Data-centre technicians need to link FC patch panels to LC transceivers in live racks. They need a duplex singlemode fibre patch cord: two separate FC plugs at one end, one LC duplex plug at the other, one fibre for each direction. Ports sit side by side, so fingers reach the LC plug only from above or behind. Cords hang sideways from their plugs and get tugged. The polished fibre ends must arrive clean. Both ends are fitted and removed by hand.

We expect to sell 200,000 a year. We terminate, polish and test fibre ourselves. Outside firms extrude, stamp, turn, mill, cast, cold-form, wind springs, plate, print and mould; our moulders run the usual engineering plastics, but none that need a very hot mould.

| Need | Target or limit |
|---|---|
| LC duplex port, IEC 61754-20 | Body 4.42–4.52 mm square, pitch 6.25 mm; ferrule 1.249 mm, 1.8 mm proud; catch faces 8.6 mm behind the nose, 4.3 mm wide, up to 5.05 mm above the axis, free below 3.9 mm |
| FC port, IEC 61754-13 | Ferrule 2.499 mm, 4.0 mm proud; nose 5.94 mm; key 2.0 mm; thread M8 x 0.75 |
| Tip force, pushed back 0.5 mm | LC 5–6 N; FC 7.8–11.8 N |
| Pull on a mated plug | LC 50 N; FC 300 N |
| Cabinet air | −5 to +65 °C, dry or damp |
| Loss per connection; return loss | Under 0.4 dB; over 45 dB |
| Matings | 500 |
| LC release | One thumb, under 15 N |
| LC duplex plug width | 13.5 mm at most |
| Any plug with its strain relief | 60 mm long at most |
| Reach between ports | 1.3 m at least |
| Mass | 50 g at most |
| Packed | Flat in a 200 mm square bag |
| Rigid plastic in the plugs | UL 94 V-0 |
| Factory cost | About 4 US dollars |

**Design reasoning**

**What the ports and the pulls demand**

1. **Two load paths, neither through glass.** The fibre must slide when a mated tip is pushed back 0.5 mm, while the cord takes 50 N at an LC plug and 300 N at an FC plug. So the aramid yarn carries the pull to a metal post, and the 0.9 mm buffered fibre runs loose through it.

2. **Cord.** I choose a bought zipcord with two 2.8 mm legs, about 1.5 m long. Steel-armoured legs would resist crushing better. But a spiral of 2 mm mean diameter and 0.3 mm thickness weighs π × 2 × 0.3 × 1,300 × 2 × 0.0079 = 39 g at the shortest allowed reach. With 20 g of plugs that passes 50 g. For the bag, one turn of 1.3 m would be 1,300/π = 414 mm across and two turns 207 mm, so the cord is coiled in three turns and tied.

**Keeping glass pressed on glass**

3. **Sprung ferrules.** Bought zirconia ferrules give the bore and wear surface. Each is pressed into a brass carrier; epoxy holds the glass in the ferrule and the buffer in a 1.0 mm bore behind it. Stainless springs set the force. With G = 70 GPa and rate = Gd⁴/8D³n:
   - FC: 0.5 mm wire, 2.8 mm mean diameter, 9 active coils: 2.77 N/mm. Compressed 3.0 mm at rest and 3.5 mm mated: 9.7 N.
   - LC: 0.35 mm wire, 2.0 mm mean diameter, 8 active coils: 2.05 N/mm. Compressed 2.2 mm at rest and 2.7 mm mated: 5.5 N.

   Both ferrules can move 1.1 mm before the carrier meets the rear body, and neither spring is solid there.

4. **No turning.** The FC holder has four notches, 1.2 mm wide, that run on two 1.0 mm ribs in the body. The ribs are straight for 1.3 mm, more than the travel, and pointed so that the holder finds them. The LC barrel is a 2.7 mm hexagon in a 2.8 mm socket, centred by a cone when free.

5. **A path for the epoxy needle.** A PTFE tube stretched over each carrier's tail leads needle and fibre past the spring.

**An FC plug that takes 300 N**

6. **Body.** Turning the body in brass and milling the key would work, but at 400,000 bodies a year the price aim favours zinc die casting, which forms key, web and ribs in one shot. It parts at the front of the collar and drafts both ways. The M5 x 0.5 thread is tapped afterwards, and the body is plated with copper and nickel.

7. **Rear body.** Turned brass C360 gives spring pocket, thread, boot seat and crimp post in one piece. Its weakest section is the thread relief, 4.3 mm outside and 3.5 mm inside: 300 N / 4.9 mm² = 61 MPa. A 5 mm hexagon behind the nut drives it in, with locking compound.

8. **Nut.** Its lip lies captive between the collars of the two bodies, with 3.0 mm of slide. Drawn back, it bares 1.7 mm of the key, so the user can find the slot before turning the thread. Screwed up, it clamps the collar to the adapter, so the spring alone sets the tip force. It is turned from bar drawn with the knurl, which saves a knurling operation.

**An LC latch in a plastic we can mould**

9. **Material.** PEI would hold its strength better when hot, but our moulders can't run it. PA6 stands repeated bending better, but in damp air at 65 °C its latch would fold at about 30 N, 20 N short of the pull. So the housing is a V-0 polycarbonate, which needs no very hot mould, and is moulded in one piece with its latch. The folding force follows the stiffness: polycarbonate keeps about 2,000 MPa at 65 °C, against about 600 MPa for damp PA6, which gives 30 × 2,000 / 600 = 100 N. But that would put 100 / 2.24 = 45 MPa on the latch's section, close to the yield of about 50 MPa at 65 °C, so it gives way sooner. Johnson's formula for short struts gives 50 × (1 − 50 / (4 × 45)) = 36 MPa, or about 80 N.

10. **Latch shape.** A pull on the cord compresses the latch between ears and root. Each millimetre of offset would bend it with 50 N·mm; on a section 3.3 x 0.68 mm that is 50 / 0.25 = 200 MPa. So the latch is a straight strut aimed at the middle of the catch faces, with 50 / 2.24 = 22 MPa along it.

11. **Rear body.** PBT-GF30 V0 is moulded round a grooved brass post. A plastic post would give way under the crimp, and an all-brass part would need milled barbs. The barbs snap into side windows of the housing, whose slit walls spread.

12. **Release.** Side buttons lose: two frames at 6.25 mm pitch are 10.7 mm wide, which leaves 1.4 mm a side for button, wall and stroke, and no room for fingers. A trigger on top presses both levers at once. It belongs to the clip that joins the plugs, moulded in PA6 V0, so release and pull are one action. A fin lands on the clip to end the stroke.

**Where the cord leaves the plug**

13. **Crimps.** Ductile brass C260 sleeves, cold-formed and tinned, clamp the yarn on the post and grip the jacket lightly behind it. On the LC side a bought adhesive-lined heat-shrink tube also bonds sleeve to jacket.

14. **Boots.** They cover the crimps. An LC boot of the same 28 mm set behind the shrink tube, which ends 34.8 mm from the nose, would bring the plug to 64.6 mm with its tip, over the 60 mm. Both boots are TPE and snap on by a bead. The LC boot is 5.5 mm across, so that two fit at 6.25 mm pitch; slots near its end make it more flexible. Whether the boots keep a cord that hangs sideways from kinking when tugged is to be tested.

15. **Clean tips.** LDPE caps with three crush ribs grip the ferrule's side. Their rims stop on the FC web or the LC barrel, with the floor 1.3 or 1.1 mm clear of the polish.

**Making list**

- Bought: zipcord, zirconia ferrules, heat-shrink tube, coated-wire tie.
- Turned, C360: FC rear body (hexagon milled), FC holder (notches milled), FC nut, LC post; LC barrel from hexagon bar.
- Die-cast: FC body.
- Cold-formed: both crimp sleeves.
- Coiled: both springs.
- Moulded: LC housing with a core slide at each end; LC rear body over its post; clip with two side slides; boots and caps over core pins.
- Cut from extruded tube: PTFE guide tubes, four soft PVC markers.

**Assembly list**

1. Cut and coil the cord, split its ends, and thread on markers, boots, shrink tubes and sleeves.
2. Fit ferrules and guide tubes to their carriers.
3. FC: drop the holder into the body and turn it onto the ribs. Add the spring, slip on the nut, screw in the rear body.
4. LC: drop barrel and spring into the housing, snap in the rear body.
5. Inject epoxy, feed in the stripped fibre, cure.
6. Spread the yarn over the posts and crimp. Shrink the tubes, seat boots and markers.
7. Cleave, polish, inspect, measure loss.
8. Check which fibre goes where, cap the tips, snap on the clip, tie the coil.

**Check against the brief**

| Target | Verdict |
|---|---|
| LC port | Met as moulded: frame 4.47 mm, pitch 6.25 mm, catch at 8.6 mm, ears 4.3 mm wide and 5.05 mm high, ferrule 1.249 mm and 1.8 mm proud; the ears' drop to about 3.6 mm, and the swelling of the PA6 clip in damp air, which moves the pitch, are to be tested |
| FC port | Met: 2.499 mm ferrule 4.0 mm proud, nose 5.94 mm at the collar and drafted to 5.86 mm at its front, key 2.0 mm, M8 x 0.75 |
| Tip force | Met at nominal sizes: LC 5.5 N, FC 9.7 N. Force follows the fourth power of wire size, so springs need a force check |
| FC pull, 300 N | The pull puts 61 MPa at worst on the metal sections, against a yield of about 300 MPa for half-hard C360; screwing in the rear body adds preload there, so its torque is to be worked out; the crimp is to be tested |
| LC pull, 50 N | To be tested, at 65 °C too: the polycarbonate latch is estimated to fold at about 80 N there, 1.6 times the pull |
| Loss, return loss, 500 matings | To be tested |
| Cabinet air | Not shown yet: loss, epoxy and crimps are to be tested from −5 to +65 °C, dry and damp |
| Clean tips | Capped after inspection; tips of packed cords are to be inspected again |
| Release under 15 N | To be tested; estimated at 10 N at most, with the clip dry |
| LC width | Met: 12.2 mm over the clip's side lips |
| Plug length | Met: LC 50.1 mm, FC 42.9 mm, tip to boot end |
| Reach | Met: about 1.5 m |
| Mass | Met: 38 g |
| Bag | Met: about 175 mm across coil and plugs |
| V-0 | The polycarbonate, PA6 V0 and PBT-GF30 V0 are V-0 grades, but the rating depends on thickness; the thinnest walls, 0.5 mm in the LC housing, 0.45 mm in the trigger and 0.3 mm in the LC rear body, are to be tested |
| Cost | Not costed, so the 4 US dollars stay open until parts and labour are priced; the cast body, drawn-knurl bar, one-piece latch and cold-formed sleeves serve it |

Latch life is the risk with polycarbonate, which cracks sooner than PA6 under repeated bending. The latch strains about 3 % at full stroke, against a yield near 6 %, so 500 releases are to be proved on mouldings. Snapping in the LC rear body strains the housing once to about 4.3 % (estimated) at the ends of its slits. That is under the yield, but the slits are to be checked for cracks. The LC rear body's wall is only 0.3 mm round the mouth of the spring pocket, so its filling needs watching.

design.py (build123d, millimetres) builds the pieces and their assembly, and ends with product, the parts list, where each made piece names the folder of its shop programs. Its other words: bodies: what moves as one, the first standing still; joins: how the copies of a body hold; joints: a tree, each at 0 in the pose drawn; flexible: thin and springy; stops: copies that meet at the end of a range; followers: pushed along until they touch; springs: their two ends; cables: drawn only; order: each copy with the way it comes from, and how far; show: about six seconds of the product at work; stands: false if it is held, hung or bolted down; in_place: wound, tied or threaded where it sits; limbs: a latch, tab or flap that bends as part of its piece; yearly: how many are made in a year; spec: the ratings, loads, sizes and flows of such a product; tools: tool points with their payload.

FILE: design.py
"""Duplex singlemode patch cord, two FC plugs to one LC duplex plug, coiled and tied as sold.

A plug piece has its origin on the fibre's axis, at its front unless it says otherwise; +Z runs back to the cord, +Y to the key or latch.
An outline is a list of (diameter, z). A name that ends in _AT is a distance behind the plug's nose.
"""
from math import cos, radians, sin, tan

from build123d import *


DRAFT = 0.6
BASE = (Align.CENTER, Align.CENTER, Align.MIN)
CORD_D = 2.8
BUFFER_D, GLASS_D, FERRULE_BORE = 0.9, 0.125, 0.126  # singlemode fibre
YARN, JACKET_BITE = 0.1, 0.1  # aramid under a crimp, and the crimp's squeeze on the jacket
GRIP = 0.2  # the bore of a boot or marker is so much under its seat
CAP_RIB, CAP_GRIP, CAP_RIBBED = 0.2, 0.1, 2 / 3  # a cap's crush ribs, their squeeze on the ferrule, and their share of its bore
BUFFER_BORE, FUNNEL, LEAD = 1.0, 0.8, 0.1  # the buffer is potted in this bore up to the ferrule's funnel; lead-in of bores
TAIL_D, GUIDE_D, GUIDE_WALL = 1.3, 1.45, 0.1  # the guide tube, 1.5 across where it is stretched over a holder's tail
CAP_OFF, MATED = 10, 0.5  # how far a cap is drawn off, and a mated ferrule pushed back

# FC face, IEC 61754-13
FC_FERRULE_D, FC_FERRULE_L, FC_TIP = 2.499, 10.5, 4.0  # under the cap
FC_NOSE_D, FC_NOSE_L, FC_MOUTH_D, FC_MOUTH_L = 5.94, 4.0, 4.4, 3.6  # the cap fills the mouth
FC_KEY_W, FC_KEY_AT, FC_KEY_R = 2.0, 2.0, 3.45  # under the nut
NUT_THREAD, NUT_PITCH, NUT_THREAD_L, NUT_MOUTH_D = 8.0, 0.75, 4.8, 8.2
# FC nut, boot and cap
NUT_D, NUT_L, NUT_PLAIN_D, NUT_PLAIN_L, NUT_AT = 10.0, 14.3, 9.2, 3.8, 0.7
KNURL_TEETH, KNURL_DEPTH, EDGE = 40, 0.25, 0.3
FC_BOOT_D, FC_BOOT_END_D, FC_BOOT_L, FC_BOOT_PLAIN, FC_BOOT_BLEND = 8.0, 4.6, 24.0, 8.0, 40
FC_CAP_D, FC_CAP_HEAD_D, FC_CAP_HEAD, FC_CAP_OUT = 4.2, 6.0, 2.2, 7.5
# Inside the FC plug
FC_COLLAR_D, FC_COLLAR_END, FC_BARREL_D, FC_BODY_L = 7.1, 7.0, 6.3, 14.1
FC_WEB_D, FC_HOLDER_AT, RIB_W, RIB_R, RIB_L, RIB_POINT = 2.7, 4.2, 1.0, 1.8, 1.3, 0.8
HOLDER_D, HOLDER_FLANGE, HOLDER_STEM_D, HOLDER_STEM_END, HOLDER_L, FC_GUIDE_L = 4.25, 2.8, 2.0, 7.0, 9.0, 13.5
HOLDER_SEAT_D, NOTCH_W, NOTCH_R, NOTCH_CORNER, NOTCHES = 2.47, 1.2, 1.7, 0.55, 4
REAR_THREAD, REAR_PITCH, REAR_THREAD_L, RELIEF_D, RELIEF_W = 5.0, 0.5, 6.8, 4.3, 1.0
REAR_ALLOWANCE = 0.08  # the male thread's pitch diameter is so much under size, as room for the plating of both bodies
REAR_SPIGOT, REAR_COLLAR_D, REAR_COLLAR, REAR_POCKET_D, REAR_BORE = 6.0, 7.5, 0.8, 3.5, 2.0
SEAT_D, SEAT_L, BEAD_D, BEAD_W, DRIVE_AF, DRIVE_L = 5.6, 5.0, 5.0, 1.5, 5.0, 2.7
FC_POST_D, FC_POST_L, GROOVE_W, GROOVE_DEPTH, GROOVES = 3.6, 5.0, 0.5, 0.15, (1.5, 2.5, 3.5)
NUT_LIP_D, NUT_LIP, NUT_SKIRT_D = 6.5, 4.1, 8.3
FC_SLEEVE_WALL, FC_SLEEVE_L, SLEEVE_CONE = 0.35, 9.5, 1.0
FC_SPRING = dict(wire=0.5, outer=3.3, active_coils=9, free_length=11.5, fitted_length=8.5)
FC_SPRING_AT, FC_REAR_AT = FC_HOLDER_AT + HOLDER_FLANGE, FC_BODY_L - REAR_SPIGOT
FC_BOOT_AT = FC_BODY_L + REAR_COLLAR
FC_POST_AT, FC_GUIDE_AT = FC_BOOT_AT + SEAT_L, FC_HOLDER_AT + HOLDER_STEM_END
FC_TRAVEL, NUT_TRAVEL = FC_REAR_AT - FC_SPRING_AT, FC_BODY_L - FC_COLLAR_END - NUT_LIP
NUT_FRONT, HOLDER_SEAT = FC_COLLAR_END - NUT_AT, FC_FERRULE_L - FC_TIP - FC_HOLDER_AT
REAR_POCKET = FC_SPRING["fitted_length"] - FC_TRAVEL

# LC face, IEC 61754-20
LC_FERRULE_D, LC_FERRULE_L, LC_TIP = 1.249, 6.4, 1.8  # under the cap
LC_SIDE, LC_CORNER, LC_L, LC_MOUTH_D, LC_MOUTH_L, LC_PITCH = 4.47, 0.4, 12.1, 3.1, 3.4, 6.25  # the cap fills the mouth
CATCH_AT, EAR_W, EAR_TOP, ROOT_W, ROOT_TOP, LEVER_W = 8.6, 4.3, 5.05, 3.3, 3.4, 2.3
# LC latch, clip and trigger; side views are (z, y) or (z, y, radius)
LATCH_PIVOT, LATCH_SWING = (4.9, 3.45), 23.5  # until the lever lies on the housing, with the ears 3.6 over the axis
EAR_RAMP, EAR_UNDER, EAR_HEEL = (6.3, 4.3), (6.3, 3.6), (CATCH_AT, 4.1)  # the strut aims at the middle of the catch
LATCH_ROOT = [(1.0, 2.0), (1.0, ROOT_TOP, 0.3), (3.0, ROOT_TOP, 4), EAR_RAMP, (CATCH_AT, 4.6), EAR_HEEL, EAR_UNDER, (2.6, 2.6, 0.2), (2.6, LC_SIDE / 2, 0.2), (3.0, LC_SIDE / 2), (3.0, 2.0)]
LATCH_EAR = [EAR_RAMP, (8.4, EAR_TOP), (CATCH_AT, EAR_TOP), EAR_HEEL, EAR_UNDER]
LATCH_LEVER = [(CATCH_AT, EAR_TOP), (12.6, 6.25), (12.75, 6.9), (13.1, 7.0), (13.4, 6.7), (13.4, 5.9), (11.8, 5.15), EAR_HEEL]
CLIP_L, CLIP_WALL, CLIP_TOP, CLIP_BOTTOM, CLIP_LIP = 6.0, 0.8, 3.0, -2.6, (0.2, 2.0, 1.0)
TRIGGER_PIVOT, TRIGGER_SWING, TRIGGER_W, FIN_W, GRIP_RIBS = (4.7, 5.3), 26.5, 8.5, 1.0, 5
TRIGGER_BACK = [(CLIP_L, CLIP_TOP), (5.6, 7.7), (-2.1, 8.0)]
TRIGGER_LEAF = (0.6, 0.45, 0.45, 0.45, 0.6)  # thickness at even steps from root to tip, for an even strain
TRIGGER_NOSE = [(-2.5, 6.45), (-2.0, 6.45), (-1.8, 7.5)]  # presses the levers in front of their knobs, which shortens the stroke
TRIGGER_FIN = [(-2.0, 7.6), (0.4, 4.85), (3.7, 4.4), (3.8, 4.8), (2.6, 5.9), (0.4, 6.8, 0.2), (0.4, 7.6)]  # fast at the tip only, so that the whole leaf bends
# LC window, rear body, boot and cap
WINDOW_AT, WINDOW_L, WINDOW_H, MARK_AT, MARK_D = 8.6, 1.0, 1.75, 5.0, 1.2
FLANGE_L, REBATE = 2.2, (0.3, 0.6, 1.4)
LC_BOOT_D, LC_BOOT_END_D, LC_BOOT_L, LC_BOOT_PLAIN = 5.5, 4.4, 28.0, 10.0
SLOT_W, SLOT_BRIDGE, SLOTS = 0.4, 1.2, (4.2, 5.6, 8.2, 9.6)
LC_CAP_D, LC_CAP_HEAD_D, LC_CAP_HEAD, LC_CAP_OUT = 2.95, 4.5, 0.9, 3.8
# Inside the LC plug
BARREL_AT, BARREL_AF, BARREL_FLANGE, BARREL_TIP_D, BARREL_SEAT_D, CONE = 3.15, 2.7, 2.25, 1.8, 1.225, 30
BARREL_L, GUIDE_L = 6.0, 19.0
GATE_AT, GATE_W, GATE_SUNK = 3.4, 1.2, 0.15  # a groove under the housing keeps the gate's scar out of the port
SOCKET_AF, SPIGOT_AT, POCKET_SIDE, SLIT_W, SLIT_AT, SNAP_PLAY = 2.8, 6.5, 3.32, 1.0, 5.0, 0.15
SPIGOT_SIDE, SPRING_BORE, GUIDE_BORE, BARB, BARB_W = 3.2, 2.55, 1.7, 0.6, 1.65
NECK_SIDE, HOOK, HOOK_SLOPE, CLIP_PLAY, CLIP_SLIT, LUG_H, LUG_L = 3.8, 0.45, 30, 0.08, 0.9, 0.4, 0.8
LC_POST_D, LC_POST_L, SHANK_D, SHANK_L, LC_POST_BORE = 3.0, 4.5, 2.6, 5.0, 1.6
LC_SLEEVE_WALL, LC_SLEEVE_L, SHRINK_WALL, SHRINK_L, LC_BEAD_D, LC_BEAD_W = 0.3, 7.7, 0.35, 9.0, 3.3, 0.8
LC_SPRING = dict(wire=0.35, outer=2.35, active_coils=8, free_length=7.8, fitted_length=5.6)
LC_SPRING_AT, CLIP_AT = BARREL_AT + BARREL_FLANGE, LC_L + FLANGE_L
LC_POST_AT = CLIP_AT + CLIP_L
LC_TRAVEL, BARREL_SEAT = SPIGOT_AT - LC_SPRING_AT, LC_FERRULE_L - LC_TIP - BARREL_AT
CLIP_W = LC_PITCH + NECK_SIDE + 2 * (CLIP_PLAY + CLIP_WALL)
POCKET_AT, LC_SLEEVE_AT = SPIGOT_AT - SNAP_PLAY, LC_POST_AT + LC_BEAD_W
FC_JACKET_AT, LC_JACKET_AT = FC_POST_AT + FC_POST_L + SLEEVE_CONE, LC_POST_AT + LC_POST_L + SLEEVE_CONE
# A cap's rim stops on the FC body's web or on the LC barrel, with its floor over 1 clear of the polished tip
FC_CAP_L, LC_CAP_L = FC_CAP_OUT + FC_MOUTH_L, LC_CAP_OUT + BARREL_AT

# The coil. Angles count from +X; the cord runs clockwise from the tie.
MARKER_D, MARKER_L, TIE_D, TIE_PITCH = 5.6, 4.0, 2.0, 2.1
TURNS, LAY, TIE_ANGLE, STEP = 3, 2.85, 262, 30
COIL_R = (81.5, 80, 78, 77.5, 79, 80.5, 82, 82.5, 79, 76.5, 77, 78.5)
# (radius, z) of each leg at half steps, where it enters the coil and where it climbs out over it
LEAD_IN = [[(82, 3.4), (80.9, 3.4)], [(82, 6.8), (80.9, 6.2)]]
LEAD_OUT = [[(70.8, 2.9), (71.3, 4.6), (72.1, 6.8), (74, 8.5), (76.1, 9.2), (79.6, 9.8)], [(70.8, 5.7), (71.6, 7.4), (74, 8.9), (76.8, 9.5), (79.1, 9.5), (83, 9.8)]]
TIE_TURN = [(73.4, 6), (74.9, 8.8), (77.3, 11.1), (80.2, 12), (83.3, 12), (85.2, 10), (84.3, 6.8), (84.1, 3.5), (82.7, 1.3), (79.4, 1), (76, 1.1), (73.7, 2.7)]
TIE_ENDS = [[(72.6, 4.8, 1.6), (71.7, 2, 3.1), (71.6, -1.2, 3.3), (72.7, -2.5, 4.2)], [(73.3, 1.9, 1.1), (71.5, 0.3, 1.1), (71.8, -2.5, 1.1), (73, -5, 1.1)]]
FC_POSES, NUTS_BACK = [(-68.5, -73.8, 4.5, -8, 7.5), (-67, -86.8, 4.4, 2, 6)], (0, 1.3)  # x, y, z, heading, rise
LC_POSE = (64.2, -80.4, CLIP_W / 2 + CLIP_LIP[0], 185, 0)
MARKERS_BACK = [(0.3, 0.2), (4.8, 3.2)]  # behind the LC and the FC boot of each leg


def taper(length):
    """What the draft takes off a diameter or a width over a length."""
    return 2 * length * tan(radians(DRAFT))


def spin(outline, mode=Mode.ADD):
    """Revolves an outline, closed on the axis, about Z."""
    points = [(0, outline[0][1]), *outline, (0, outline[-1][1])]
    revolve(Face(Wire.make_polygon([(d / 2, 0, z) for d, z in points])), Axis.Z, mode=mode)


def bore(d, start, end):
    spin([(d, start), (d, end)], Mode.SUBTRACT)


def across(view, width):
    """Extrudes a side view to both sides of the middle plane."""
    side = Face(Wire.make_polygon([(0, y, z) for z, y, *_ in view]))
    for z, y, radius in [corner for corner in view if corner[2:]]:
        side = side.fillet_2d(radius, side.vertices().sort_by_distance((0, y, z))[:1])
    extrude(side, width / 2, both=True)


def grooves(d, start, places):
    """The part of an outline that holds a row of grooves."""
    root = d - 2 * GROOVE_DEPTH
    return [p for z in places for p in [(d, start + z), (root, start + z), (root, start + z + GROOVE_W), (d, start + z + GROOVE_W)]]


def tube(outer, inner, length):
    with BuildPart() as piece:
        Cylinder(outer / 2, length, align=BASE)
        bore(inner, 0, length)
    return piece.part


def ferrule(d, length, chamfer):
    # the tip is polished to a dome of R10 to R25 and drawn flat
    with BuildPart() as piece:
        spin([(d - 2 * chamfer * tan(radians(CONE)), 0), (d, chamfer), (d, length - LEAD / 2), (d - LEAD, length)])
        spin([(FERRULE_BORE, 0), (FERRULE_BORE, length - FUNNEL), (BUFFER_BORE, length)], Mode.SUBTRACT)
    return piece.part


def tail(start, end):
    """The end of a ferrule holder's outline, which takes the guide tube."""
    return [(TAIL_D, start), (TAIL_D, end - 2 * LEAD), (TAIL_D - LEAD, end)]


def holder_bore(seat_d, seat, length):
    """The ferrule's seat and the buffer's bore, each with a lead-in."""
    spin([(seat_d + LEAD, 0), (seat_d, LEAD), (seat_d, seat), (BUFFER_BORE, seat), (BUFFER_BORE, length - LEAD / 2), (BUFFER_BORE + LEAD, length)], Mode.SUBTRACT)


def cap(d, head_d, head, length, ferrule_d):
    with BuildPart() as piece:
        spin([(head_d, 0), (head_d, head), (d, head), (d - taper(length - head), length)])
        fillet(piece.edges().sort_by(Axis.Z)[0], 0.4 * head)
        bore(ferrule_d + 0.1, head, length)
        with BuildSketch(Plane.XY.offset(head)):  # three vee ribs grip the ferrule and let the air out
            with PolarLocations((ferrule_d - CAP_GRIP) / 2 + CAP_RIB, 3):
                RegularPolygon(CAP_RIB, 4)
        extrude(amount=CAP_RIBBED * (length - head))
    return piece.part


def sleeve_outlines(post_d, post_l, wall, length):
    """Outside and inside of a stepped sleeve, as crimped on the yarn and on the jacket."""
    # the crimp leaves a hexagon and is drawn round
    tail_bore = CORD_D - JACKET_BITE
    inside = [(post_d + 2 * YARN, 0), (post_d + 2 * YARN, post_l), (tail_bore, post_l + SLEEVE_CONE), (tail_bore, length)]
    return [(d + 2 * wall, z) for d, z in inside], inside


def hollow(outside, inside):
    with BuildPart() as piece:
        spin(outside)
        spin(inside, Mode.SUBTRACT)
    return piece.part


def make_fc_ferrule():
    return ferrule(FC_FERRULE_D, FC_FERRULE_L, 0.5)


HOLDER = [(HOLDER_D - 0.2, 0), (HOLDER_D, 0.1), (HOLDER_D, HOLDER_FLANGE), (HOLDER_STEM_D, HOLDER_FLANGE), (HOLDER_STEM_D, HOLDER_STEM_END), *tail(HOLDER_STEM_END, HOLDER_L)]


def make_fc_holder():
    with BuildPart() as holder:
        spin(HOLDER)
        holder_bore(HOLDER_SEAT_D, HOLDER_SEAT, HOLDER_L)
        with BuildSketch():
            with PolarLocations(NOTCH_R + 1, NOTCHES):
                RectangleRounded(2, NOTCH_W, NOTCH_CORNER)
        extrude(amount=HOLDER_FLANGE, mode=Mode.SUBTRACT)
    return holder.part


def make_fc_guide_tube():
    return tube(GUIDE_D, GUIDE_D - 2 * GUIDE_WALL, FC_GUIDE_L)


def make_fc_spring():
    return tube(FC_SPRING["outer"], FC_SPRING["outer"] - 2 * FC_SPRING["wire"], FC_SPRING["fitted_length"])


def make_fc_body(tapped=True):
    with BuildPart() as body:
        spin([(FC_NOSE_D - taper(FC_NOSE_L), 0), (FC_NOSE_D, FC_NOSE_L), (FC_COLLAR_D, FC_NOSE_L), (FC_COLLAR_D - taper(FC_COLLAR_END - FC_NOSE_L), FC_COLLAR_END),
              (FC_BARREL_D, FC_COLLAR_END), (FC_BARREL_D - taper(FC_BODY_L - FC_COLLAR_END), FC_BODY_L)])
        chamfer(body.edges().sort_by(Axis.Z)[0], 0.15)
        with BuildSketch(Plane.XY.offset(FC_KEY_AT)):
            Circle(FC_KEY_R)
            Rectangle(FC_KEY_W, FC_KEY_R, align=(Align.CENTER, Align.MIN), mode=Mode.INTERSECT)
        extrude(amount=FC_NOSE_L - FC_KEY_AT)
        spin([(FC_MOUTH_D + taper(FC_MOUTH_L), 0), (FC_MOUTH_D, FC_MOUTH_L), (FC_WEB_D, FC_MOUTH_L), (FC_WEB_D, FC_HOLDER_AT),
              (FC_MOUTH_D, FC_HOLDER_AT), (FC_MOUTH_D + taper(FC_BODY_L - FC_HOLDER_AT), FC_BODY_L)], Mode.SUBTRACT)
        for start, length, slope in [(0, RIB_L, 0), (RIB_L, RIB_POINT, 25)]:  # pointed ribs find the holder's notches and keep it from turning
            with BuildSketch(Plane.XY.offset(FC_HOLDER_AT + start)):
                with PolarLocations(RIB_R + RIB_W / 2, 2):
                    RectangleRounded(RIB_W, RIB_W, 0.4)
            extrude(amount=length, taper=slope)
        if tapped:
            bore(REAR_THREAD, FC_BODY_L - REAR_THREAD_L, FC_BODY_L)
    return body.part


REAR_SEAT, REAR_POST = FC_BOOT_AT - FC_REAR_AT, FC_POST_AT - FC_REAR_AT
REAR_L = REAR_POST + FC_POST_L
REAR_FRONT = [(RELIEF_D, 0), (REAR_THREAD, 0.35), (REAR_THREAD, REAR_SPIGOT - RELIEF_W), (RELIEF_D, REAR_SPIGOT - RELIEF_W), (RELIEF_D, REAR_SPIGOT), (REAR_COLLAR_D, REAR_SPIGOT)]
REAR_BACK = [(REAR_COLLAR_D, REAR_SEAT), (BEAD_D, REAR_SEAT), (BEAD_D, REAR_SEAT + BEAD_W), (SEAT_D, REAR_SEAT + BEAD_W), (SEAT_D, REAR_POST - 0.7), (SEAT_D - 0.8, REAR_POST),
             (FC_POST_D, REAR_POST), *grooves(FC_POST_D, REAR_POST, GROOVES), (FC_POST_D, REAR_L - 0.2), (FC_POST_D - 0.4, REAR_L)]


def make_fc_rear_body():
    with BuildPart() as rear:
        spin(REAR_FRONT + REAR_BACK)
        bore(REAR_POCKET_D, 0, REAR_POCKET)
        bore(REAR_BORE, 0, REAR_L)
        with BuildSketch(Plane.XY.offset(REAR_POST)):  # a hexagon behind the nut, for the socket that screws it in
            Circle(SEAT_D)
            RegularPolygon(DRIVE_AF / 2, 6, major_radius=False, mode=Mode.SUBTRACT)
        extrude(amount=-DRIVE_L, mode=Mode.SUBTRACT)
    return rear.part


NUT = [(NUT_PLAIN_D - 0.4, 0), (NUT_PLAIN_D, 0.2), (NUT_PLAIN_D, NUT_PLAIN_L), (NUT_D + 0.2, NUT_PLAIN_L + 0.5), (NUT_D + 0.2, NUT_L - 0.4), (NUT_D - 2 * EDGE, NUT_L)]


def knurl():
    """The section of the straight knurl: vee grooves with a land between them."""
    flank = 360 / KNURL_TEETH / 3
    return [tuple(polar(flank * n, NUT_D / 2 - KNURL_DEPTH * (n % 3 == 0), 0))[:2] for n in range(3 * KNURL_TEETH)]


def make_fc_nut():
    with BuildPart() as nut:
        with BuildSketch():
            Polygon(*knurl(), align=None)
        extrude(amount=NUT_L)
        spin(NUT, Mode.INTERSECT)
        bore(NUT_THREAD, 0, NUT_THREAD_L)
        spin([(NUT_MOUTH_D, 0), (NUT_MOUTH_D - 2, 1)], Mode.SUBTRACT)
        bore(NUT_THREAD - NUT_PITCH, 0, NUT_FRONT)
        bore(NUT_LIP_D, 0, NUT_L)
        bore(NUT_SKIRT_D, NUT_FRONT + NUT_LIP, NUT_L)
    return nut.part


FC_SLEEVE = sleeve_outlines(FC_POST_D, FC_POST_L, FC_SLEEVE_WALL, FC_SLEEVE_L)
LC_SLEEVE = sleeve_outlines(LC_POST_D, LC_POST_L - LC_BEAD_W, LC_SLEEVE_WALL, LC_SLEEVE_L)

def make_fc_sleeve():
    return hollow(*FC_SLEEVE)


FC_BOOT_CORE = [(BEAD_D + 0.1, 0), (BEAD_D + 0.1, BEAD_W - 0.05), (SEAT_D - GRIP, BEAD_W - 0.05), (SEAT_D - GRIP, SEAT_L), (FC_SLEEVE[0][0][0] + 0.5, SEAT_L + 0.5), (CORD_D, FC_BOOT_L)]

def make_fc_boot():
    with BuildPart() as boot:
        with BuildSketch(Plane.XZ) as half:
            Polygon((0, 0), (FC_BOOT_D / 2, 0), ((FC_BOOT_D - taper(FC_BOOT_PLAIN)) / 2, FC_BOOT_PLAIN), (FC_BOOT_END_D / 2, FC_BOOT_L), (0, FC_BOOT_L), align=None)
            fillet(half.vertices().sort_by(Axis.Y)[2], FC_BOOT_BLEND)
        revolve(axis=Axis.Z)
        fillet(boot.edges().sort_by(Axis.Z)[-1], EDGE)
        spin(FC_BOOT_CORE, Mode.SUBTRACT)
    return boot.part


def make_fc_cap():
    return cap(FC_CAP_D, FC_CAP_HEAD_D, FC_CAP_HEAD, FC_CAP_L, FC_FERRULE_D)


def make_lc_ferrule():
    return ferrule(LC_FERRULE_D, LC_FERRULE_L, 0.4)


def cone_at(d):
    """How far behind its front the barrel's cone reaches a diameter."""
    return (d - BARREL_TIP_D) / 2 / tan(radians(CONE))


BARREL_D = BARREL_AF + 0.5
BARREL = [(BARREL_TIP_D, 0), (BARREL_D, cone_at(BARREL_D)), (BARREL_D, BARREL_FLANGE), *tail(BARREL_FLANGE, BARREL_L)]


def make_lc_barrel():
    with BuildPart() as barrel:
        spin(BARREL)
        with BuildSketch():
            RegularPolygon(BARREL_AF / 2, 6, major_radius=False)
        extrude(amount=BARREL_L, mode=Mode.INTERSECT)
        holder_bore(BARREL_SEAT_D, BARREL_SEAT, BARREL_L)
    return barrel.part


def make_guide_tube():
    return tube(GUIDE_D, GUIDE_D - 2 * GUIDE_WALL, GUIDE_L)


def make_lc_spring():
    return tube(LC_SPRING["outer"], LC_SPRING["outer"] - 2 * LC_SPRING["wire"], LC_SPRING["fitted_length"])


def lc_cores():
    """The room inside the LC housing: the mouth, and the seat and pocket behind it."""
    with BuildPart() as mouth:
        spin([(LC_MOUTH_D + taper(LC_MOUTH_L) / 2, 0), (LC_MOUTH_D - taper(LC_MOUTH_L) / 2, LC_MOUTH_L)])
    with BuildPart() as pocket:
        with BuildSketch(Plane.XY.offset(LC_MOUTH_L)):
            RegularPolygon(SOCKET_AF / 2, 6, major_radius=False)
        extrude(amount=POCKET_AT - LC_MOUTH_L, taper=-DRAFT)
        spin([(BARREL_TIP_D, BARREL_AT), (LC_SIDE, BARREL_AT + cone_at(LC_SIDE)), (LC_SIDE, POCKET_AT)], Mode.INTERSECT)
        with BuildSketch(Plane.XY.offset(LC_L)):
            RectangleRounded(POCKET_SIDE + taper(LC_L - POCKET_AT), POCKET_SIDE + taper(LC_L - POCKET_AT), LC_CORNER)
        extrude(amount=POCKET_AT - LC_L, taper=DRAFT)
        with BuildSketch(Plane.XZ):  # round-ended slits let the walls spread over the barbs
            Polygon(*[(side * (SLIT_W + taper(z - SLIT_AT)) / 2, z) for side, z in [(1, SLIT_AT), (1, LC_L), (-1, LC_L), (-1, SLIT_AT)]], align=None)
            fillet(vertices().group_by(Axis.Y)[0], 0.45 * SLIT_W)
        extrude(amount=LC_SIDE / 2 + 0.3, both=True)
    return mouth.part, pocket.part


def make_lc_housing():
    cores = lc_cores()
    with BuildPart() as housing:
        with BuildSketch():
            RectangleRounded(LC_SIDE, LC_SIDE, LC_CORNER)
        extrude(amount=LC_L)
        chamfer(housing.faces().sort_by(Axis.Z)[0].edges(), 0.2)
        across(LATCH_ROOT, ROOT_W)
        across(LATCH_EAR, EAR_W)
        across(LATCH_LEVER, LEVER_W)
        add(cores, mode=Mode.SUBTRACT)
        with Locations((0, 0, WINDOW_AT)):
            Box(LC_SIDE, WINDOW_H, WINDOW_L, align=BASE, mode=Mode.SUBTRACT)
        with Locations(*[Pos(side * LC_SIDE / 2, 0, MARK_AT) * Rot(Y=90) for side in (-1, 1)]):  # round mould marks
            Cylinder(MARK_D / 2, 0.1, mode=Mode.SUBTRACT)
        with Locations((0, -LC_SIDE / 2, GATE_AT)):
            Box(LC_SIDE, 2 * GATE_SUNK, GATE_W, align=BASE, mode=Mode.SUBTRACT)
    return housing.part


LC_POST = [(SHANK_D - 0.2, -SHANK_L), (SHANK_D, 0.1 - SHANK_L), *grooves(SHANK_D, -SHANK_L, GROOVES), (SHANK_D, 0), (LC_POST_D, 0),
           *grooves(LC_POST_D, 0, GROOVES[:2]), (LC_POST_D, LC_POST_L)]


def make_lc_post():
    """Its origin is the shoulder that lies on the rear body."""
    # the shank is knurled against turning in the plastic, and drawn plain
    return hollow(LC_POST, [(LC_POST_BORE, -SHANK_L), (LC_POST_BORE, LC_POST_L)])


SPRING_FLOOR, SHANK_AT = LC_SPRING_AT + LC_SPRING["fitted_length"], LC_POST_AT - SHANK_L
LC_REAR_CORE = [(SPRING_BORE + taper(SPRING_FLOOR - SPIGOT_AT) / 2, SPIGOT_AT), (SPRING_BORE - taper(SPRING_FLOOR - SPIGOT_AT) / 2, SPRING_FLOOR),
                (GUIDE_BORE + taper(SHANK_AT - SPRING_FLOOR), SPRING_FLOOR), (GUIDE_BORE, SHANK_AT)]


def make_lc_rear_body():
    """Its origin is the housing's nose."""
    with BuildPart() as rear:
        for side, start, end in [(SPIGOT_SIDE, SPIGOT_AT, CLIP_AT), (LC_SIDE, LC_L + SNAP_PLAY, CLIP_AT), (NECK_SIDE, CLIP_AT, LC_POST_AT)]:
            with BuildSketch(Plane.XY.offset(start)):
                RectangleRounded(side, side, LC_CORNER)
            extrude(amount=end - start)
        with Locations((0, 0, LC_POST_AT - LUG_L)):  # lugs that take a pull on the clip
            Box(NECK_SIDE, NECK_SIDE + 2 * LUG_H, LUG_L, align=BASE)
        catch, reach = WINDOW_AT + WINDOW_L, SPIGOT_SIDE / 2 + BARB
        with BuildSketch(Plane.XZ):
            Polygon((SPIGOT_SIDE / 2, WINDOW_AT), (reach, catch - 0.1), (reach, catch), (-reach, catch), (-reach, catch - 0.1), (-SPIGOT_SIDE / 2, WINDOW_AT), align=None)
        extrude(amount=BARB_W / 2, both=True)
        with Locations(*[(side * (LC_SIDE - REBATE[0]) / 2, (REBATE[1] - LC_SIDE) / 2, CLIP_AT - REBATE[2]) for side in (-1, 1)]):
            Box(*REBATE, align=BASE, mode=Mode.SUBTRACT)
        spin(LC_REAR_CORE, Mode.SUBTRACT)
        spin([(d, LC_POST_AT + z) for d, z in LC_POST], Mode.SUBTRACT)
    return rear.part


def make_lc_sleeve():
    return hollow(*LC_SLEEVE)


SLEEVE_TAIL_D, SLEEVE_TAIL_L = LC_SLEEVE[0][-1][0], LC_SLEEVE_AT + LC_SLEEVE_L - LC_JACKET_AT
SHRINK_BORE = [(SLEEVE_TAIL_D, 0), (SLEEVE_TAIL_D, SLEEVE_TAIL_L), (CORD_D, SLEEVE_TAIL_L + SLEEVE_CONE), (CORD_D, SHRINK_L)]
SHRINK = [(d + 2 * SHRINK_WALL, z) for d, z in SHRINK_BORE]


def make_shrink_tube():
    """As shrunk: its hot-melt lining bonds the sleeve's tail to the jacket."""
    return hollow(SHRINK, SHRINK_BORE)


LC_BOOT_BORE = SHRINK[0][0] - GRIP / 2
LC_BOOT_CORE = [(LC_BOOT_BORE, 0), (LC_BEAD_D, LC_BEAD_W / 2), (LC_BEAD_D, LC_BEAD_W - SNAP_PLAY), (LC_BOOT_BORE, LC_BEAD_W - SNAP_PLAY),
                *[(d - GRIP / 2 - taper(z) / 2, LC_JACKET_AT - LC_POST_AT + z) for d, z in SHRINK[1:3]], (CORD_D, LC_BOOT_L)]


def make_lc_boot():
    with BuildPart() as boot:
        spin([(LC_BOOT_D, 0), (LC_BOOT_D - taper(LC_BOOT_PLAIN), LC_BOOT_PLAIN), (LC_BOOT_END_D, LC_BOOT_L)])
        fillet(boot.edges().sort_by(Axis.Z)[-1], 0.2)
        spin(LC_BOOT_CORE, Mode.SUBTRACT)
        for row, back in enumerate(SLOTS):  # each row of two slots is turned a quarter from the last
            with BuildSketch(Plane.XY.offset(LC_BOOT_L - back)):
                Circle(LC_BOOT_D / 2)
                Rectangle(SLOT_BRIDGE, 2 * LC_BOOT_D, rotation=90 * row, mode=Mode.SUBTRACT)
            extrude(amount=SLOT_W / 2, both=True, mode=Mode.SUBTRACT)
    return boot.part


def clip_bays():
    # two bays, open underneath between sloped hooks that let a thumb push a plug out, and a slit that lets the inner hooks give
    half = NECK_SIDE / 2 + CLIP_PLAY
    start = (LC_CORNER + CLIP_PLAY) * (1 - tan(radians(45 - HOOK_SLOPE / 2))) - half
    tip = start - HOOK * tan(radians(HOOK_SLOPE))
    hook = [(half, half), (half, start), (half - HOOK, tip), (half - HOOK, tip - 0.1), (half, CLIP_BOTTOM - 0.2)]
    with BuildPart() as bays:
        with BuildSketch() as section:
            with GridLocations(LC_PITCH, 0, 2, 1):
                Polygon(*hook[::-1], *[(-x, y) for x, y in hook], align=None)
            with Locations((0, half)):
                Rectangle(CLIP_SLIT, half - hook[-1][1], align=(Align.CENTER, Align.MAX))
            fillet(section.vertices().group_by(Axis.Y)[-1], LC_CORNER)
        extrude(amount=CLIP_L, taper=-DRAFT)
        with Locations((0, hook[-1][1], CLIP_L)), GridLocations(LC_PITCH, 0, 2, 1):  # room for the lugs
            Box(2 * half + taper(CLIP_L), half + LUG_H - hook[-1][1], LUG_L + SNAP_PLAY, align=(Align.CENTER, Align.MIN, Align.MAX))
    return bays.part


def make_duplex_clip():
    bays = clip_bays()
    with BuildPart() as clip:
        with BuildSketch(Plane.XY.offset(CLIP_L)):
            with Locations((0, (CLIP_TOP + CLIP_BOTTOM) / 2)):
                RectangleRounded(CLIP_W, CLIP_TOP - CLIP_BOTTOM, LC_CORNER)
        extrude(amount=-CLIP_L, taper=DRAFT)
        chamfer(clip.faces().sort_by(Axis.Z)[0].edges(), 0.2)
        with Locations((0, CLIP_BOTTOM + LC_CORNER / 2 + CLIP_LIP[1] / 2, CLIP_L - CLIP_LIP[2])):
            Box(CLIP_W + 2 * CLIP_LIP[0], *CLIP_LIP[1:], align=BASE)
        add(bays, mode=Mode.SUBTRACT)
        with BuildPart():  # trigger: a curved leaf with a nose and thumb ribs, and a fin that lands on the clip as the latches come down
            with BuildSketch(Plane((0, 0, 0), (0, 0, 1), (-1, 0, 0))):
                with BuildLine():
                    ridge = Bezier(*TRIGGER_BACK)
                    steps = [(n / (len(TRIGGER_LEAF) - 1), thick) for n, thick in enumerate(TRIGGER_LEAF)]
                    under = Spline(*[ridge @ t + (ridge % t).rotate(Axis.Z, 90) * thick for t, thick in steps])
                    Line(ridge @ 1, under @ 1)
                    Polyline(under @ 0, under @ 0 - (0.6, 0), ridge @ 0 - (0.5, 0.5), ridge @ 0)
                make_face()
                fillet(vertices().sort_by_distance(under @ 0)[0], 0.4)
                Polygon(TRIGGER_BACK[-1], *TRIGGER_NOSE, align=None)
                with Locations(*[ridge @ (0.95 - 0.075 * n) + (0, -0.1) for n in range(GRIP_RIBS)]):
                    Circle(0.2)
            extrude(amount=TRIGGER_W, both=True)
            with BuildSketch(Plane.XY.offset(CLIP_L)):
                Rectangle(TRIGGER_W, 20)
            extrude(amount=-2 * CLIP_L, taper=DRAFT, mode=Mode.INTERSECT)
            across(TRIGGER_FIN, FIN_W)
    return clip.part


def make_lc_cap():
    return cap(LC_CAP_D, LC_CAP_HEAD_D, LC_CAP_HEAD, LC_CAP_L, LC_FERRULE_D)


def make_marker():
    return tube(MARKER_D, CORD_D - GRIP, MARKER_L)


def pose(x, y, z, heading, rise):
    return Pos(x, y, z) * Rot(Z=heading) * Rot(Y=90 - rise)


def at(place, z, y=0):
    return (place * Pos(0, y, z)).position


def back(place):
    return Plane(place).z_dir


def polar(angle, radius, z):
    return Vector(radius * cos(radians(angle)), radius * sin(radians(angle)), z)


FC = [pose(*p) for p in FC_POSES]
PAIR = pose(*LC_POSE)
LC = [PAIR * Pos(X=side * LC_PITCH / 2) for side in (1, -1)]


def cord_path(leg):
    """From the LC boot round the coil, which the tie props up on one side, and over it to the FC boot."""
    laps = [(TIE_ANGLE - STEP * n, radius - LAY * turn) for turn in range(TURNS) for n, radius in enumerate(COIL_R)][1:-2]
    coil = [polar(a, r, CORD_D * (leg + 0.5) + TIE_D * (1 + cos(radians(a - TIE_ANGLE))) / 2) for a, r in laps]
    start, end = at(LC[leg], LC_POST_AT + LC_BOOT_L), at(FC[leg], FC_BOOT_AT + FC_BOOT_L)
    lead_in = [polar(TIE_ANGLE - STEP / 2 * n, *p) for n, p in enumerate(LEAD_IN[leg])]
    lead_out = [polar(laps[-1][0] - STEP / 2 * n, *p) for n, p in enumerate(LEAD_OUT[leg], 1)]
    return Spline(start, *lead_in, *coil, *lead_out, end, tangents=[back(LC[leg]), -back(FC[leg])], tangent_scalars=[1, 1])


def yarn(outside):
    # the cord's aramid yarn, from the jacket's end over the post
    return hollow(outside, [(d - 2 * YARN, z) for d, z in outside])


def make_fc_yarn():
    return yarn(FC_SLEEVE[1][:-1])


def make_lc_yarn():
    return yarn(LC_SLEEVE[1][:-1])


def marker_places(leg):
    path = cord_path(leg)
    middles = [MARKERS_BACK[leg][0] + MARKER_L / 2, path.length - MARKERS_BACK[leg][1] - MARKER_L / 2]
    return [path.location_at(s / path.length) * Pos(Z=-MARKER_L / 2) for s in middles]


def make_tie():
    """Two turns round the bundle, the ends crossed inside the coil. X runs outward from the coil's centre."""
    turns = [(r, (n / len(TIE_TURN) - 1) * TIE_PITCH, z) for n, (r, z) in enumerate(TIE_TURN + TIE_TURN[:-1])]
    with BuildPart() as tie:
        with BuildLine():
            path = Spline(*TIE_ENDS[0], *turns, *TIE_ENDS[1])
        with BuildSketch(Plane(path @ 0, z_dir=path % 0)):
            Circle(TIE_D / 2)
        sweep()
    return tie.part


if __name__ == "__main__":
    fc_ferrule, fc_holder, fc_spring, fc_body, fc_rear_body = make_fc_ferrule(), make_fc_holder(), make_fc_spring(), make_fc_body(), make_fc_rear_body()
    fc_nut, fc_sleeve, fc_boot, fc_cap, marker = make_fc_nut(), make_fc_sleeve(), make_fc_boot(), make_fc_cap(), make_marker()
    lc_ferrule, lc_barrel, guide_tube, lc_spring, lc_housing = make_lc_ferrule(), make_lc_barrel(), make_guide_tube(), make_lc_spring(), make_lc_housing()
    lc_rear_body, lc_post, lc_sleeve, shrink_tube, lc_boot, lc_cap = make_lc_rear_body(), make_lc_post(), make_lc_sleeve(), make_shrink_tube(), make_lc_boot(), make_lc_cap()
    assembly = Compound(children=[
        *[p * marker for leg in (0, 1) for p in marker_places(leg)],  # Marker
        Rot(Z=TIE_ANGLE) * make_tie(),  # Tie-1
        *[p * Pos(Z=FC_POST_AT) * make_fc_yarn() for p in FC],  # FC yarn
        *[p * Pos(Z=LC_SLEEVE_AT) * make_lc_yarn() for p in LC],  # LC yarn
        *[p * Pos(Z=-FC_TIP) * fc_ferrule for p in FC],  # FC ferrule
        *[p * Pos(Z=FC_HOLDER_AT) * fc_holder for p in FC],  # FC holder
        *[p * Pos(Z=FC_GUIDE_AT) * make_fc_guide_tube() for p in FC],  # FC guide tube
        *[p * Pos(Z=FC_SPRING_AT) * fc_spring for p in FC],  # FC spring
        *[p * fc_body for p in FC],  # FC body
        *[p * Pos(Z=FC_REAR_AT) * fc_rear_body for p in FC],  # FC rear body
        *[p * Pos(Z=NUT_AT + slid) * fc_nut for p, slid in zip(FC, NUTS_BACK)],  # FC nut
        *[p * Pos(Z=FC_POST_AT) * fc_sleeve for p in FC],  # FC crimp sleeve
        *[p * Pos(Z=FC_BOOT_AT) * fc_boot for p in FC],  # FC boot
        *[p * Pos(Z=-FC_CAP_OUT) * fc_cap for p in FC],  # FC cap
        *[p * Pos(Z=-LC_TIP) * lc_ferrule for p in LC],  # LC ferrule
        *[p * Pos(Z=BARREL_AT) * lc_barrel for p in LC],  # LC barrel
        *[p * Pos(Z=LC_SPRING_AT) * guide_tube for p in LC],  # Guide tube
        *[p * Pos(Z=LC_SPRING_AT) * lc_spring for p in LC],  # LC spring
        *[p * lc_housing for p in LC],  # LC housing
        *[p * lc_rear_body for p in LC],  # LC rear body
        *[p * Pos(Z=LC_POST_AT) * lc_post for p in LC],  # LC crimp post
        *[p * Pos(Z=LC_SLEEVE_AT) * lc_sleeve for p in LC],  # LC crimp sleeve
        *[p * Pos(Z=LC_JACKET_AT) * shrink_tube for p in LC],  # Shrink tube
        *[p * Pos(Z=LC_POST_AT) * lc_boot for p in LC],  # LC boot
        *[p * Pos(Z=-LC_CAP_OUT) * lc_cap for p in LC],  # LC cap
        PAIR * Pos(Z=CLIP_AT) * make_duplex_clip(),  # Duplex clip-1
    ])

YELLOW, BLUE = "#f8c018 plastic", "#2f80a5 plastic"
# The yarn runs the whole length of the bought cord; only its crimped ends are pieces
ARAMID = {"bought": "aramid yarn of the zipcord 2 x 2.8, singlemode 9/125", "material": "aramid", "finish": YELLOW, "grams": 0.01}


def made(folder, material, finish, **more):
    return {"folder": folder, "material": material, "finish": finish, **more}


def thread(male, d, pitch, start, end):
    return [{"male": male, "d": d, "pitch": pitch, "from": [0, 0, start], "to": [0, 0, end]}]

def slide(name, on, place, ends, **more):
    return {"name": name, "type": "slide", "on": on, "moves": name, "at": at(place, 0), "axis": back(place), "range": ends, **more}

def put(copy, place, travel):
    """A step along a plug's axis: from behind, or from the front if travel is negative."""
    return {"put": [copy], "from": back(place) * (1 if travel > 0 else -1), "travel": abs(travel)}


bodies, joins, joints, stops, springs, limbs, followers, cables, order = {"cord": []}, [], [], [], [], [], [], [], []
for n, fc, lc, slid in zip((1, 2), FC, LC, NUTS_BACK):
    bodies["cord"] += [f"LC housing-{n}"]
    bodies |= {f"fc_tip{n}": [f"FC holder-{n}", f"FC ferrule-{n}", f"FC guide tube-{n}"], f"nut{n}": [f"FC nut-{n}"], f"fc_cap{n}": [f"FC cap-{n}"],
               f"lc_tip{n}": [f"LC barrel-{n}", f"LC ferrule-{n}", f"Guide tube-{n}"], f"lc_cap{n}": [f"LC cap-{n}"]}
    # The fibre's epoxy also bonds each ferrule, and the shrink tube is shrunk and bonded on, not crimped
    joins += [[f"{a}-{n}", f"{b}-{n}", how] for a, b, how in [
        ("FC ferrule", "FC holder", "press"), ("FC guide tube", "FC holder", "press"),
        ("FC yarn", "FC rear body", "crimp"), ("FC crimp sleeve", "FC yarn", "crimp"), ("FC boot", "FC rear body", "snap"),
        ("LC ferrule", "LC barrel", "press"), ("Guide tube", "LC barrel", "press"), ("LC rear body", "LC crimp post", "overmould"), ("LC rear body", "LC housing", "snap"),
        ("LC yarn", "LC crimp post", "crimp"), ("LC crimp sleeve", "LC yarn", "crimp"), ("Shrink tube", "LC crimp sleeve", "crimp"), ("LC boot", "LC crimp sleeve", "snap")]]
    joins += [["Duplex clip-1", f"LC rear body-{n}", "snap"], [f"FC rear body-{n}", f"FC body-{n}", "glue"]]  # the glue is locking compound on the M5 thread
    joints += [slide(f"fc_tip{n}", "cord", fc, [0, FC_TRAVEL]), slide(f"lc_tip{n}", "cord", lc, [0, LC_TRAVEL]),
               slide(f"nut{n}", "cord", fc, [-slid, NUT_TRAVEL - slid], type="turn-slide", holds_by="hand"),  # free until it is screwed to an adapter
               slide(f"fc_cap{n}", f"fc_tip{n}", fc, [-CAP_OFF, 0], loose=True), slide(f"lc_cap{n}", f"lc_tip{n}", lc, [-CAP_OFF, 0], loose=True)]
    stops += [{"joint": joint, "at": end, "between": [f"{a}-{n}", f"{b}-{n}"]} for joint, end, a, b in [
        (f"fc_tip{n}", 0, "FC holder", "FC body"), (f"fc_tip{n}", FC_TRAVEL, "FC holder", "FC rear body"),
        (f"lc_tip{n}", 0, "LC barrel", "LC housing"), (f"lc_tip{n}", LC_TRAVEL, "LC barrel", "LC rear body"),
        (f"fc_cap{n}", 0, "FC cap", "FC body"), (f"lc_cap{n}", 0, "LC cap", "LC barrel"),
        (f"nut{n}.slide", -slid, "FC nut", "FC body"), (f"nut{n}.slide", NUT_TRAVEL - slid, "FC nut", "FC rear body")]]
    springs += [{"copy": f"FC spring-{n}", "from": [f"fc_tip{n}", at(fc, FC_SPRING_AT)], "to": ["cord", at(fc, FC_REAR_AT + REAR_POCKET)]},
                {"copy": f"LC spring-{n}", "from": [f"lc_tip{n}", at(lc, LC_SPRING_AT)], "to": ["cord", at(lc, SPRING_FLOOR)]}]
    limbs += [{"name": f"latch{n}", "of": f"LC housing-{n}", "box": [[-LC_SIDE / 2, LC_SIDE / 2 + 0.2, LATCH_PIVOT[0]], [LC_SIDE / 2, 8, CLIP_AT]],
               "at": at(lc, *LATCH_PIVOT), "axis": Plane(lc).x_dir, "range": [0, LATCH_SWING]}]
    followers += [{"joint": f"latch{n}", "between": [f"latch{n}", "trigger"], "toward": -1}]
    path = cord_path(n - 1)  # one leg of the bought zipcord, without the web that joins the two along the coil
    coil = [["cord", path @ (k / 100), path % (k / 100)] for k in range(101)]
    cables += [{"d": d, "finish": finish, "through": [[lc_on, at(lc, lc_end), back(lc)], *coil, [fc_on, at(fc, fc_end), -back(fc)]]}
               for d, finish, lc_on, lc_end, fc_on, fc_end in [
                   (CORD_D, YELLOW, "cord", LC_JACKET_AT, "cord", FC_JACKET_AT),  # jacket
                   (BUFFER_D, "white plastic", f"lc_tip{n}", LC_FERRULE_L - LC_TIP, f"fc_tip{n}", FC_FERRULE_L - FC_TIP),  # tight buffer, potted in each holder
                   (GLASS_D, "clear", f"lc_tip{n}", -LC_TIP, f"fc_tip{n}", -FC_TIP)]]  # glass, potted in epoxy from the buffer's end to each tip
    # Markers, boots, tubes and sleeves are threaded on the cord first and slid up here; the LC rear body is moulded
    # over its post; the fibre is bonded and cured before the crimps, and polished before the caps go on
    order += [
        {"group": f"fc{n}", "steps": [
            {"group": f"fc_tip{n}", "steps": [{"put": [f"FC holder-{n}"]}, put(f"FC ferrule-{n}", fc, -5), put(f"FC guide tube-{n}", fc, 4)]},
            {"put": [f"FC body-{n}"]}, put(f"@fc_tip{n}", fc, 20), put(f"FC spring-{n}", fc, 19), put(f"FC nut-{n}", fc, 25), put(f"FC rear body-{n}", fc, 18)]},
        {"group": f"lc{n}", "steps": [
            {"group": f"lc_tip{n}", "steps": [{"put": [f"LC barrel-{n}"]}, put(f"LC ferrule-{n}", lc, -4), put(f"Guide tube-{n}", lc, 5)]},
            {"group": f"lc_rear{n}", "steps": [{"put": [f"LC crimp post-{n}"]}, put(f"LC rear body-{n}", lc, -6)]},
            {"put": [f"LC housing-{n}"]}, put(f"@lc_tip{n}", lc, 17), put(f"LC spring-{n}", lc, 21), put(f"@lc_rear{n}", lc, 20)]},
        put(f"@lc{n}", lc, -20), put(f"LC yarn-{n}", lc, 10), put(f"LC crimp sleeve-{n}", lc, 12), put(f"Shrink tube-{n}", lc, 10), put(f"LC boot-{n}", lc, 20),
        put(f"@fc{n}", fc, -20), put(f"FC yarn-{n}", fc, 10), put(f"FC crimp sleeve-{n}", fc, 10), put(f"FC boot-{n}", fc, 16),
        put(f"Marker-{2 * n - 1}", lc, 5), put(f"Marker-{2 * n}", fc, 5), put(f"FC cap-{n}", fc, -CAP_OFF), put(f"LC cap-{n}", lc, -CAP_OFF)]

product = {
    "name": "Duplex singlemode patch cord, FC to LC",
    "yearly": 200000,
    "pieces": {
        "FC yarn": ARAMID,
        "LC yarn": ARAMID,
        "Marker": made("marker", "PVC", "#fdc040 plastic"),  # a soft grade
        "Tie": {"bought": "twist tie, coated iron wire 2 x 100", "material": "PVC", "finish": "white plastic", "grams": 0.6, "flexible": True},
        "FC ferrule": {"bought": "ground zirconia ferrule 2.499 x 10.5", "material": "ceramic", "finish": "white ceramic", "grams": 0.3},
        "FC holder": made("fc_holder", "brass C360", "brass"),
        "FC guide tube": made("fc_guide_tube", "PTFE", "white plastic", flexible=True),
        "FC spring": made("fc_spring", "stainless steel 304", "stainless steel"),
        "FC body": made("fc_body", "zinc", "nickel", threads=thread(False, REAR_THREAD, REAR_PITCH, FC_BODY_L, FC_BODY_L - REAR_THREAD_L)),
        "FC rear body": made("fc_rear_body", "brass C360", "nickel", threads=thread(True, REAR_THREAD, REAR_PITCH, 0, REAR_SPIGOT - RELIEF_W)),
        "FC nut": made("fc_nut", "brass C360", "nickel", threads=thread(False, NUT_THREAD, NUT_PITCH, 0, NUT_THREAD_L)),
        "FC crimp sleeve": made("fc_sleeve", "brass C260", "tin"),
        "FC boot": made("fc_boot", "TPE", "black plastic"),
        "FC cap": made("fc_cap", "LDPE", "#e8eae6 plastic"),  # translucent
        "LC ferrule": {"bought": "ground zirconia ferrule 1.249 x 6.4", "material": "ceramic", "finish": "white ceramic", "grams": 0.05},
        "LC barrel": made("lc_barrel", "brass C360", "brass"),
        "Guide tube": made("guide_tube", "PTFE", "white plastic", flexible=True),
        "LC spring": made("lc_spring", "stainless steel 304", "stainless steel"),
        "LC housing": made("lc_housing", "PC V0", BLUE),
        "LC rear body": made("lc_rear_body", "PBT-GF30 V0", BLUE),
        "LC crimp post": made("lc_post", "brass C360", "brass"),
        "LC crimp sleeve": made("lc_sleeve", "brass C260", "tin"),
        "Shrink tube": {"bought": "heat-shrink tube 4.5 x 9, thin-wall polyolefin, adhesive-lined", "material": "LDPE", "finish": "white plastic", "grams": 0.03, "flexible": True},  # cross-linked
        "LC boot": made("lc_boot", "TPE", "#f2f1e8 plastic"),
        "LC cap": made("lc_cap", "LDPE", "white plastic"),
        "Duplex clip": made("duplex_clip", "PA6 V0", BLUE),
    },
    "bodies": bodies, "joins": joins, "joints": joints, "stops": stops, "springs": springs, "followers": followers, "cables": cables,
    "limbs": [*limbs, {"name": "trigger", "of": "Duplex clip-1", "box": [[-TRIGGER_W / 2, TRIGGER_FIN[2][1] - 0.1, -CLIP_L], [TRIGGER_W / 2, 9, CLIP_L]],
                       "at": at(PAIR, CLIP_AT + TRIGGER_PIVOT[0], TRIGGER_PIVOT[1]), "axis": -Plane(PAIR).x_dir, "range": [0, TRIGGER_SWING]}],
    "order": [*order, {"put": ["Duplex clip-1"], "from": Plane(PAIR).y_dir, "travel": 12}, {"put": ["Tie-1"], "in_place": "tied"}],
    "show": [{"move": {f"{end}_cap{n}": -CAP_OFF for end in ("fc", "lc") for n in (1, 2)}, "seconds": 1},
             {"move": {"nut1.slide": NUT_TRAVEL, "nut2.slide": NUT_TRAVEL - NUTS_BACK[1]}, "seconds": 0.7},
             {"move": {"nut1.slide": 0, "nut2.slide": -NUTS_BACK[1], **{f"nut{n}.turn": -360 * NUT_TRAVEL / NUT_PITCH for n in (1, 2)}}, "seconds": 2},
             {"move": {f"{end}_tip{n}": MATED for end in ("fc", "lc") for n in (1, 2)}, "seconds": 0.6},
             {"move": {"trigger": TRIGGER_SWING}, "seconds": 0.9},
             {"move": {"trigger": 0, **{f"{end}_tip{n}": 0 for end in ("fc", "lc") for n in (1, 2)}}, "seconds": 0.8}],
    "stands": False,  # in use it hangs by its plugs
    "spec": {"grams": 38, "ip": 20,  # the zipcord, which is drawn as cables, weighs 18 g of that
             "loads": [{"on": "LC crimp post-1", "newtons": 50, "way": back(LC[0]), "at": at(LC[0], LC_SLEEVE_AT)},  # a pull on the cord of a mated plug
                       {"on": "FC rear body-1", "newtons": 300, "way": back(FC[0]), "at": at(FC[0], FC_POST_AT)}],
             "work": [{"drive": "trigger", "by": "finger", "out": f"latch{n}", "travel": 23} for n in (1, 2)],
             "mates": [["LC housing-1", "LC duplex plug"], ["LC housing-2", "LC plug"], ["FC nut-1", "M8x0.75"], ["FC nut-2", "M8x0.75"]],
             "swap": {"pull": back(PAIR), "grip": "Duplex clip-1", "release": "trigger", "tools": False, "undo": ["FC nut-1", "FC nut-2"]}},
}
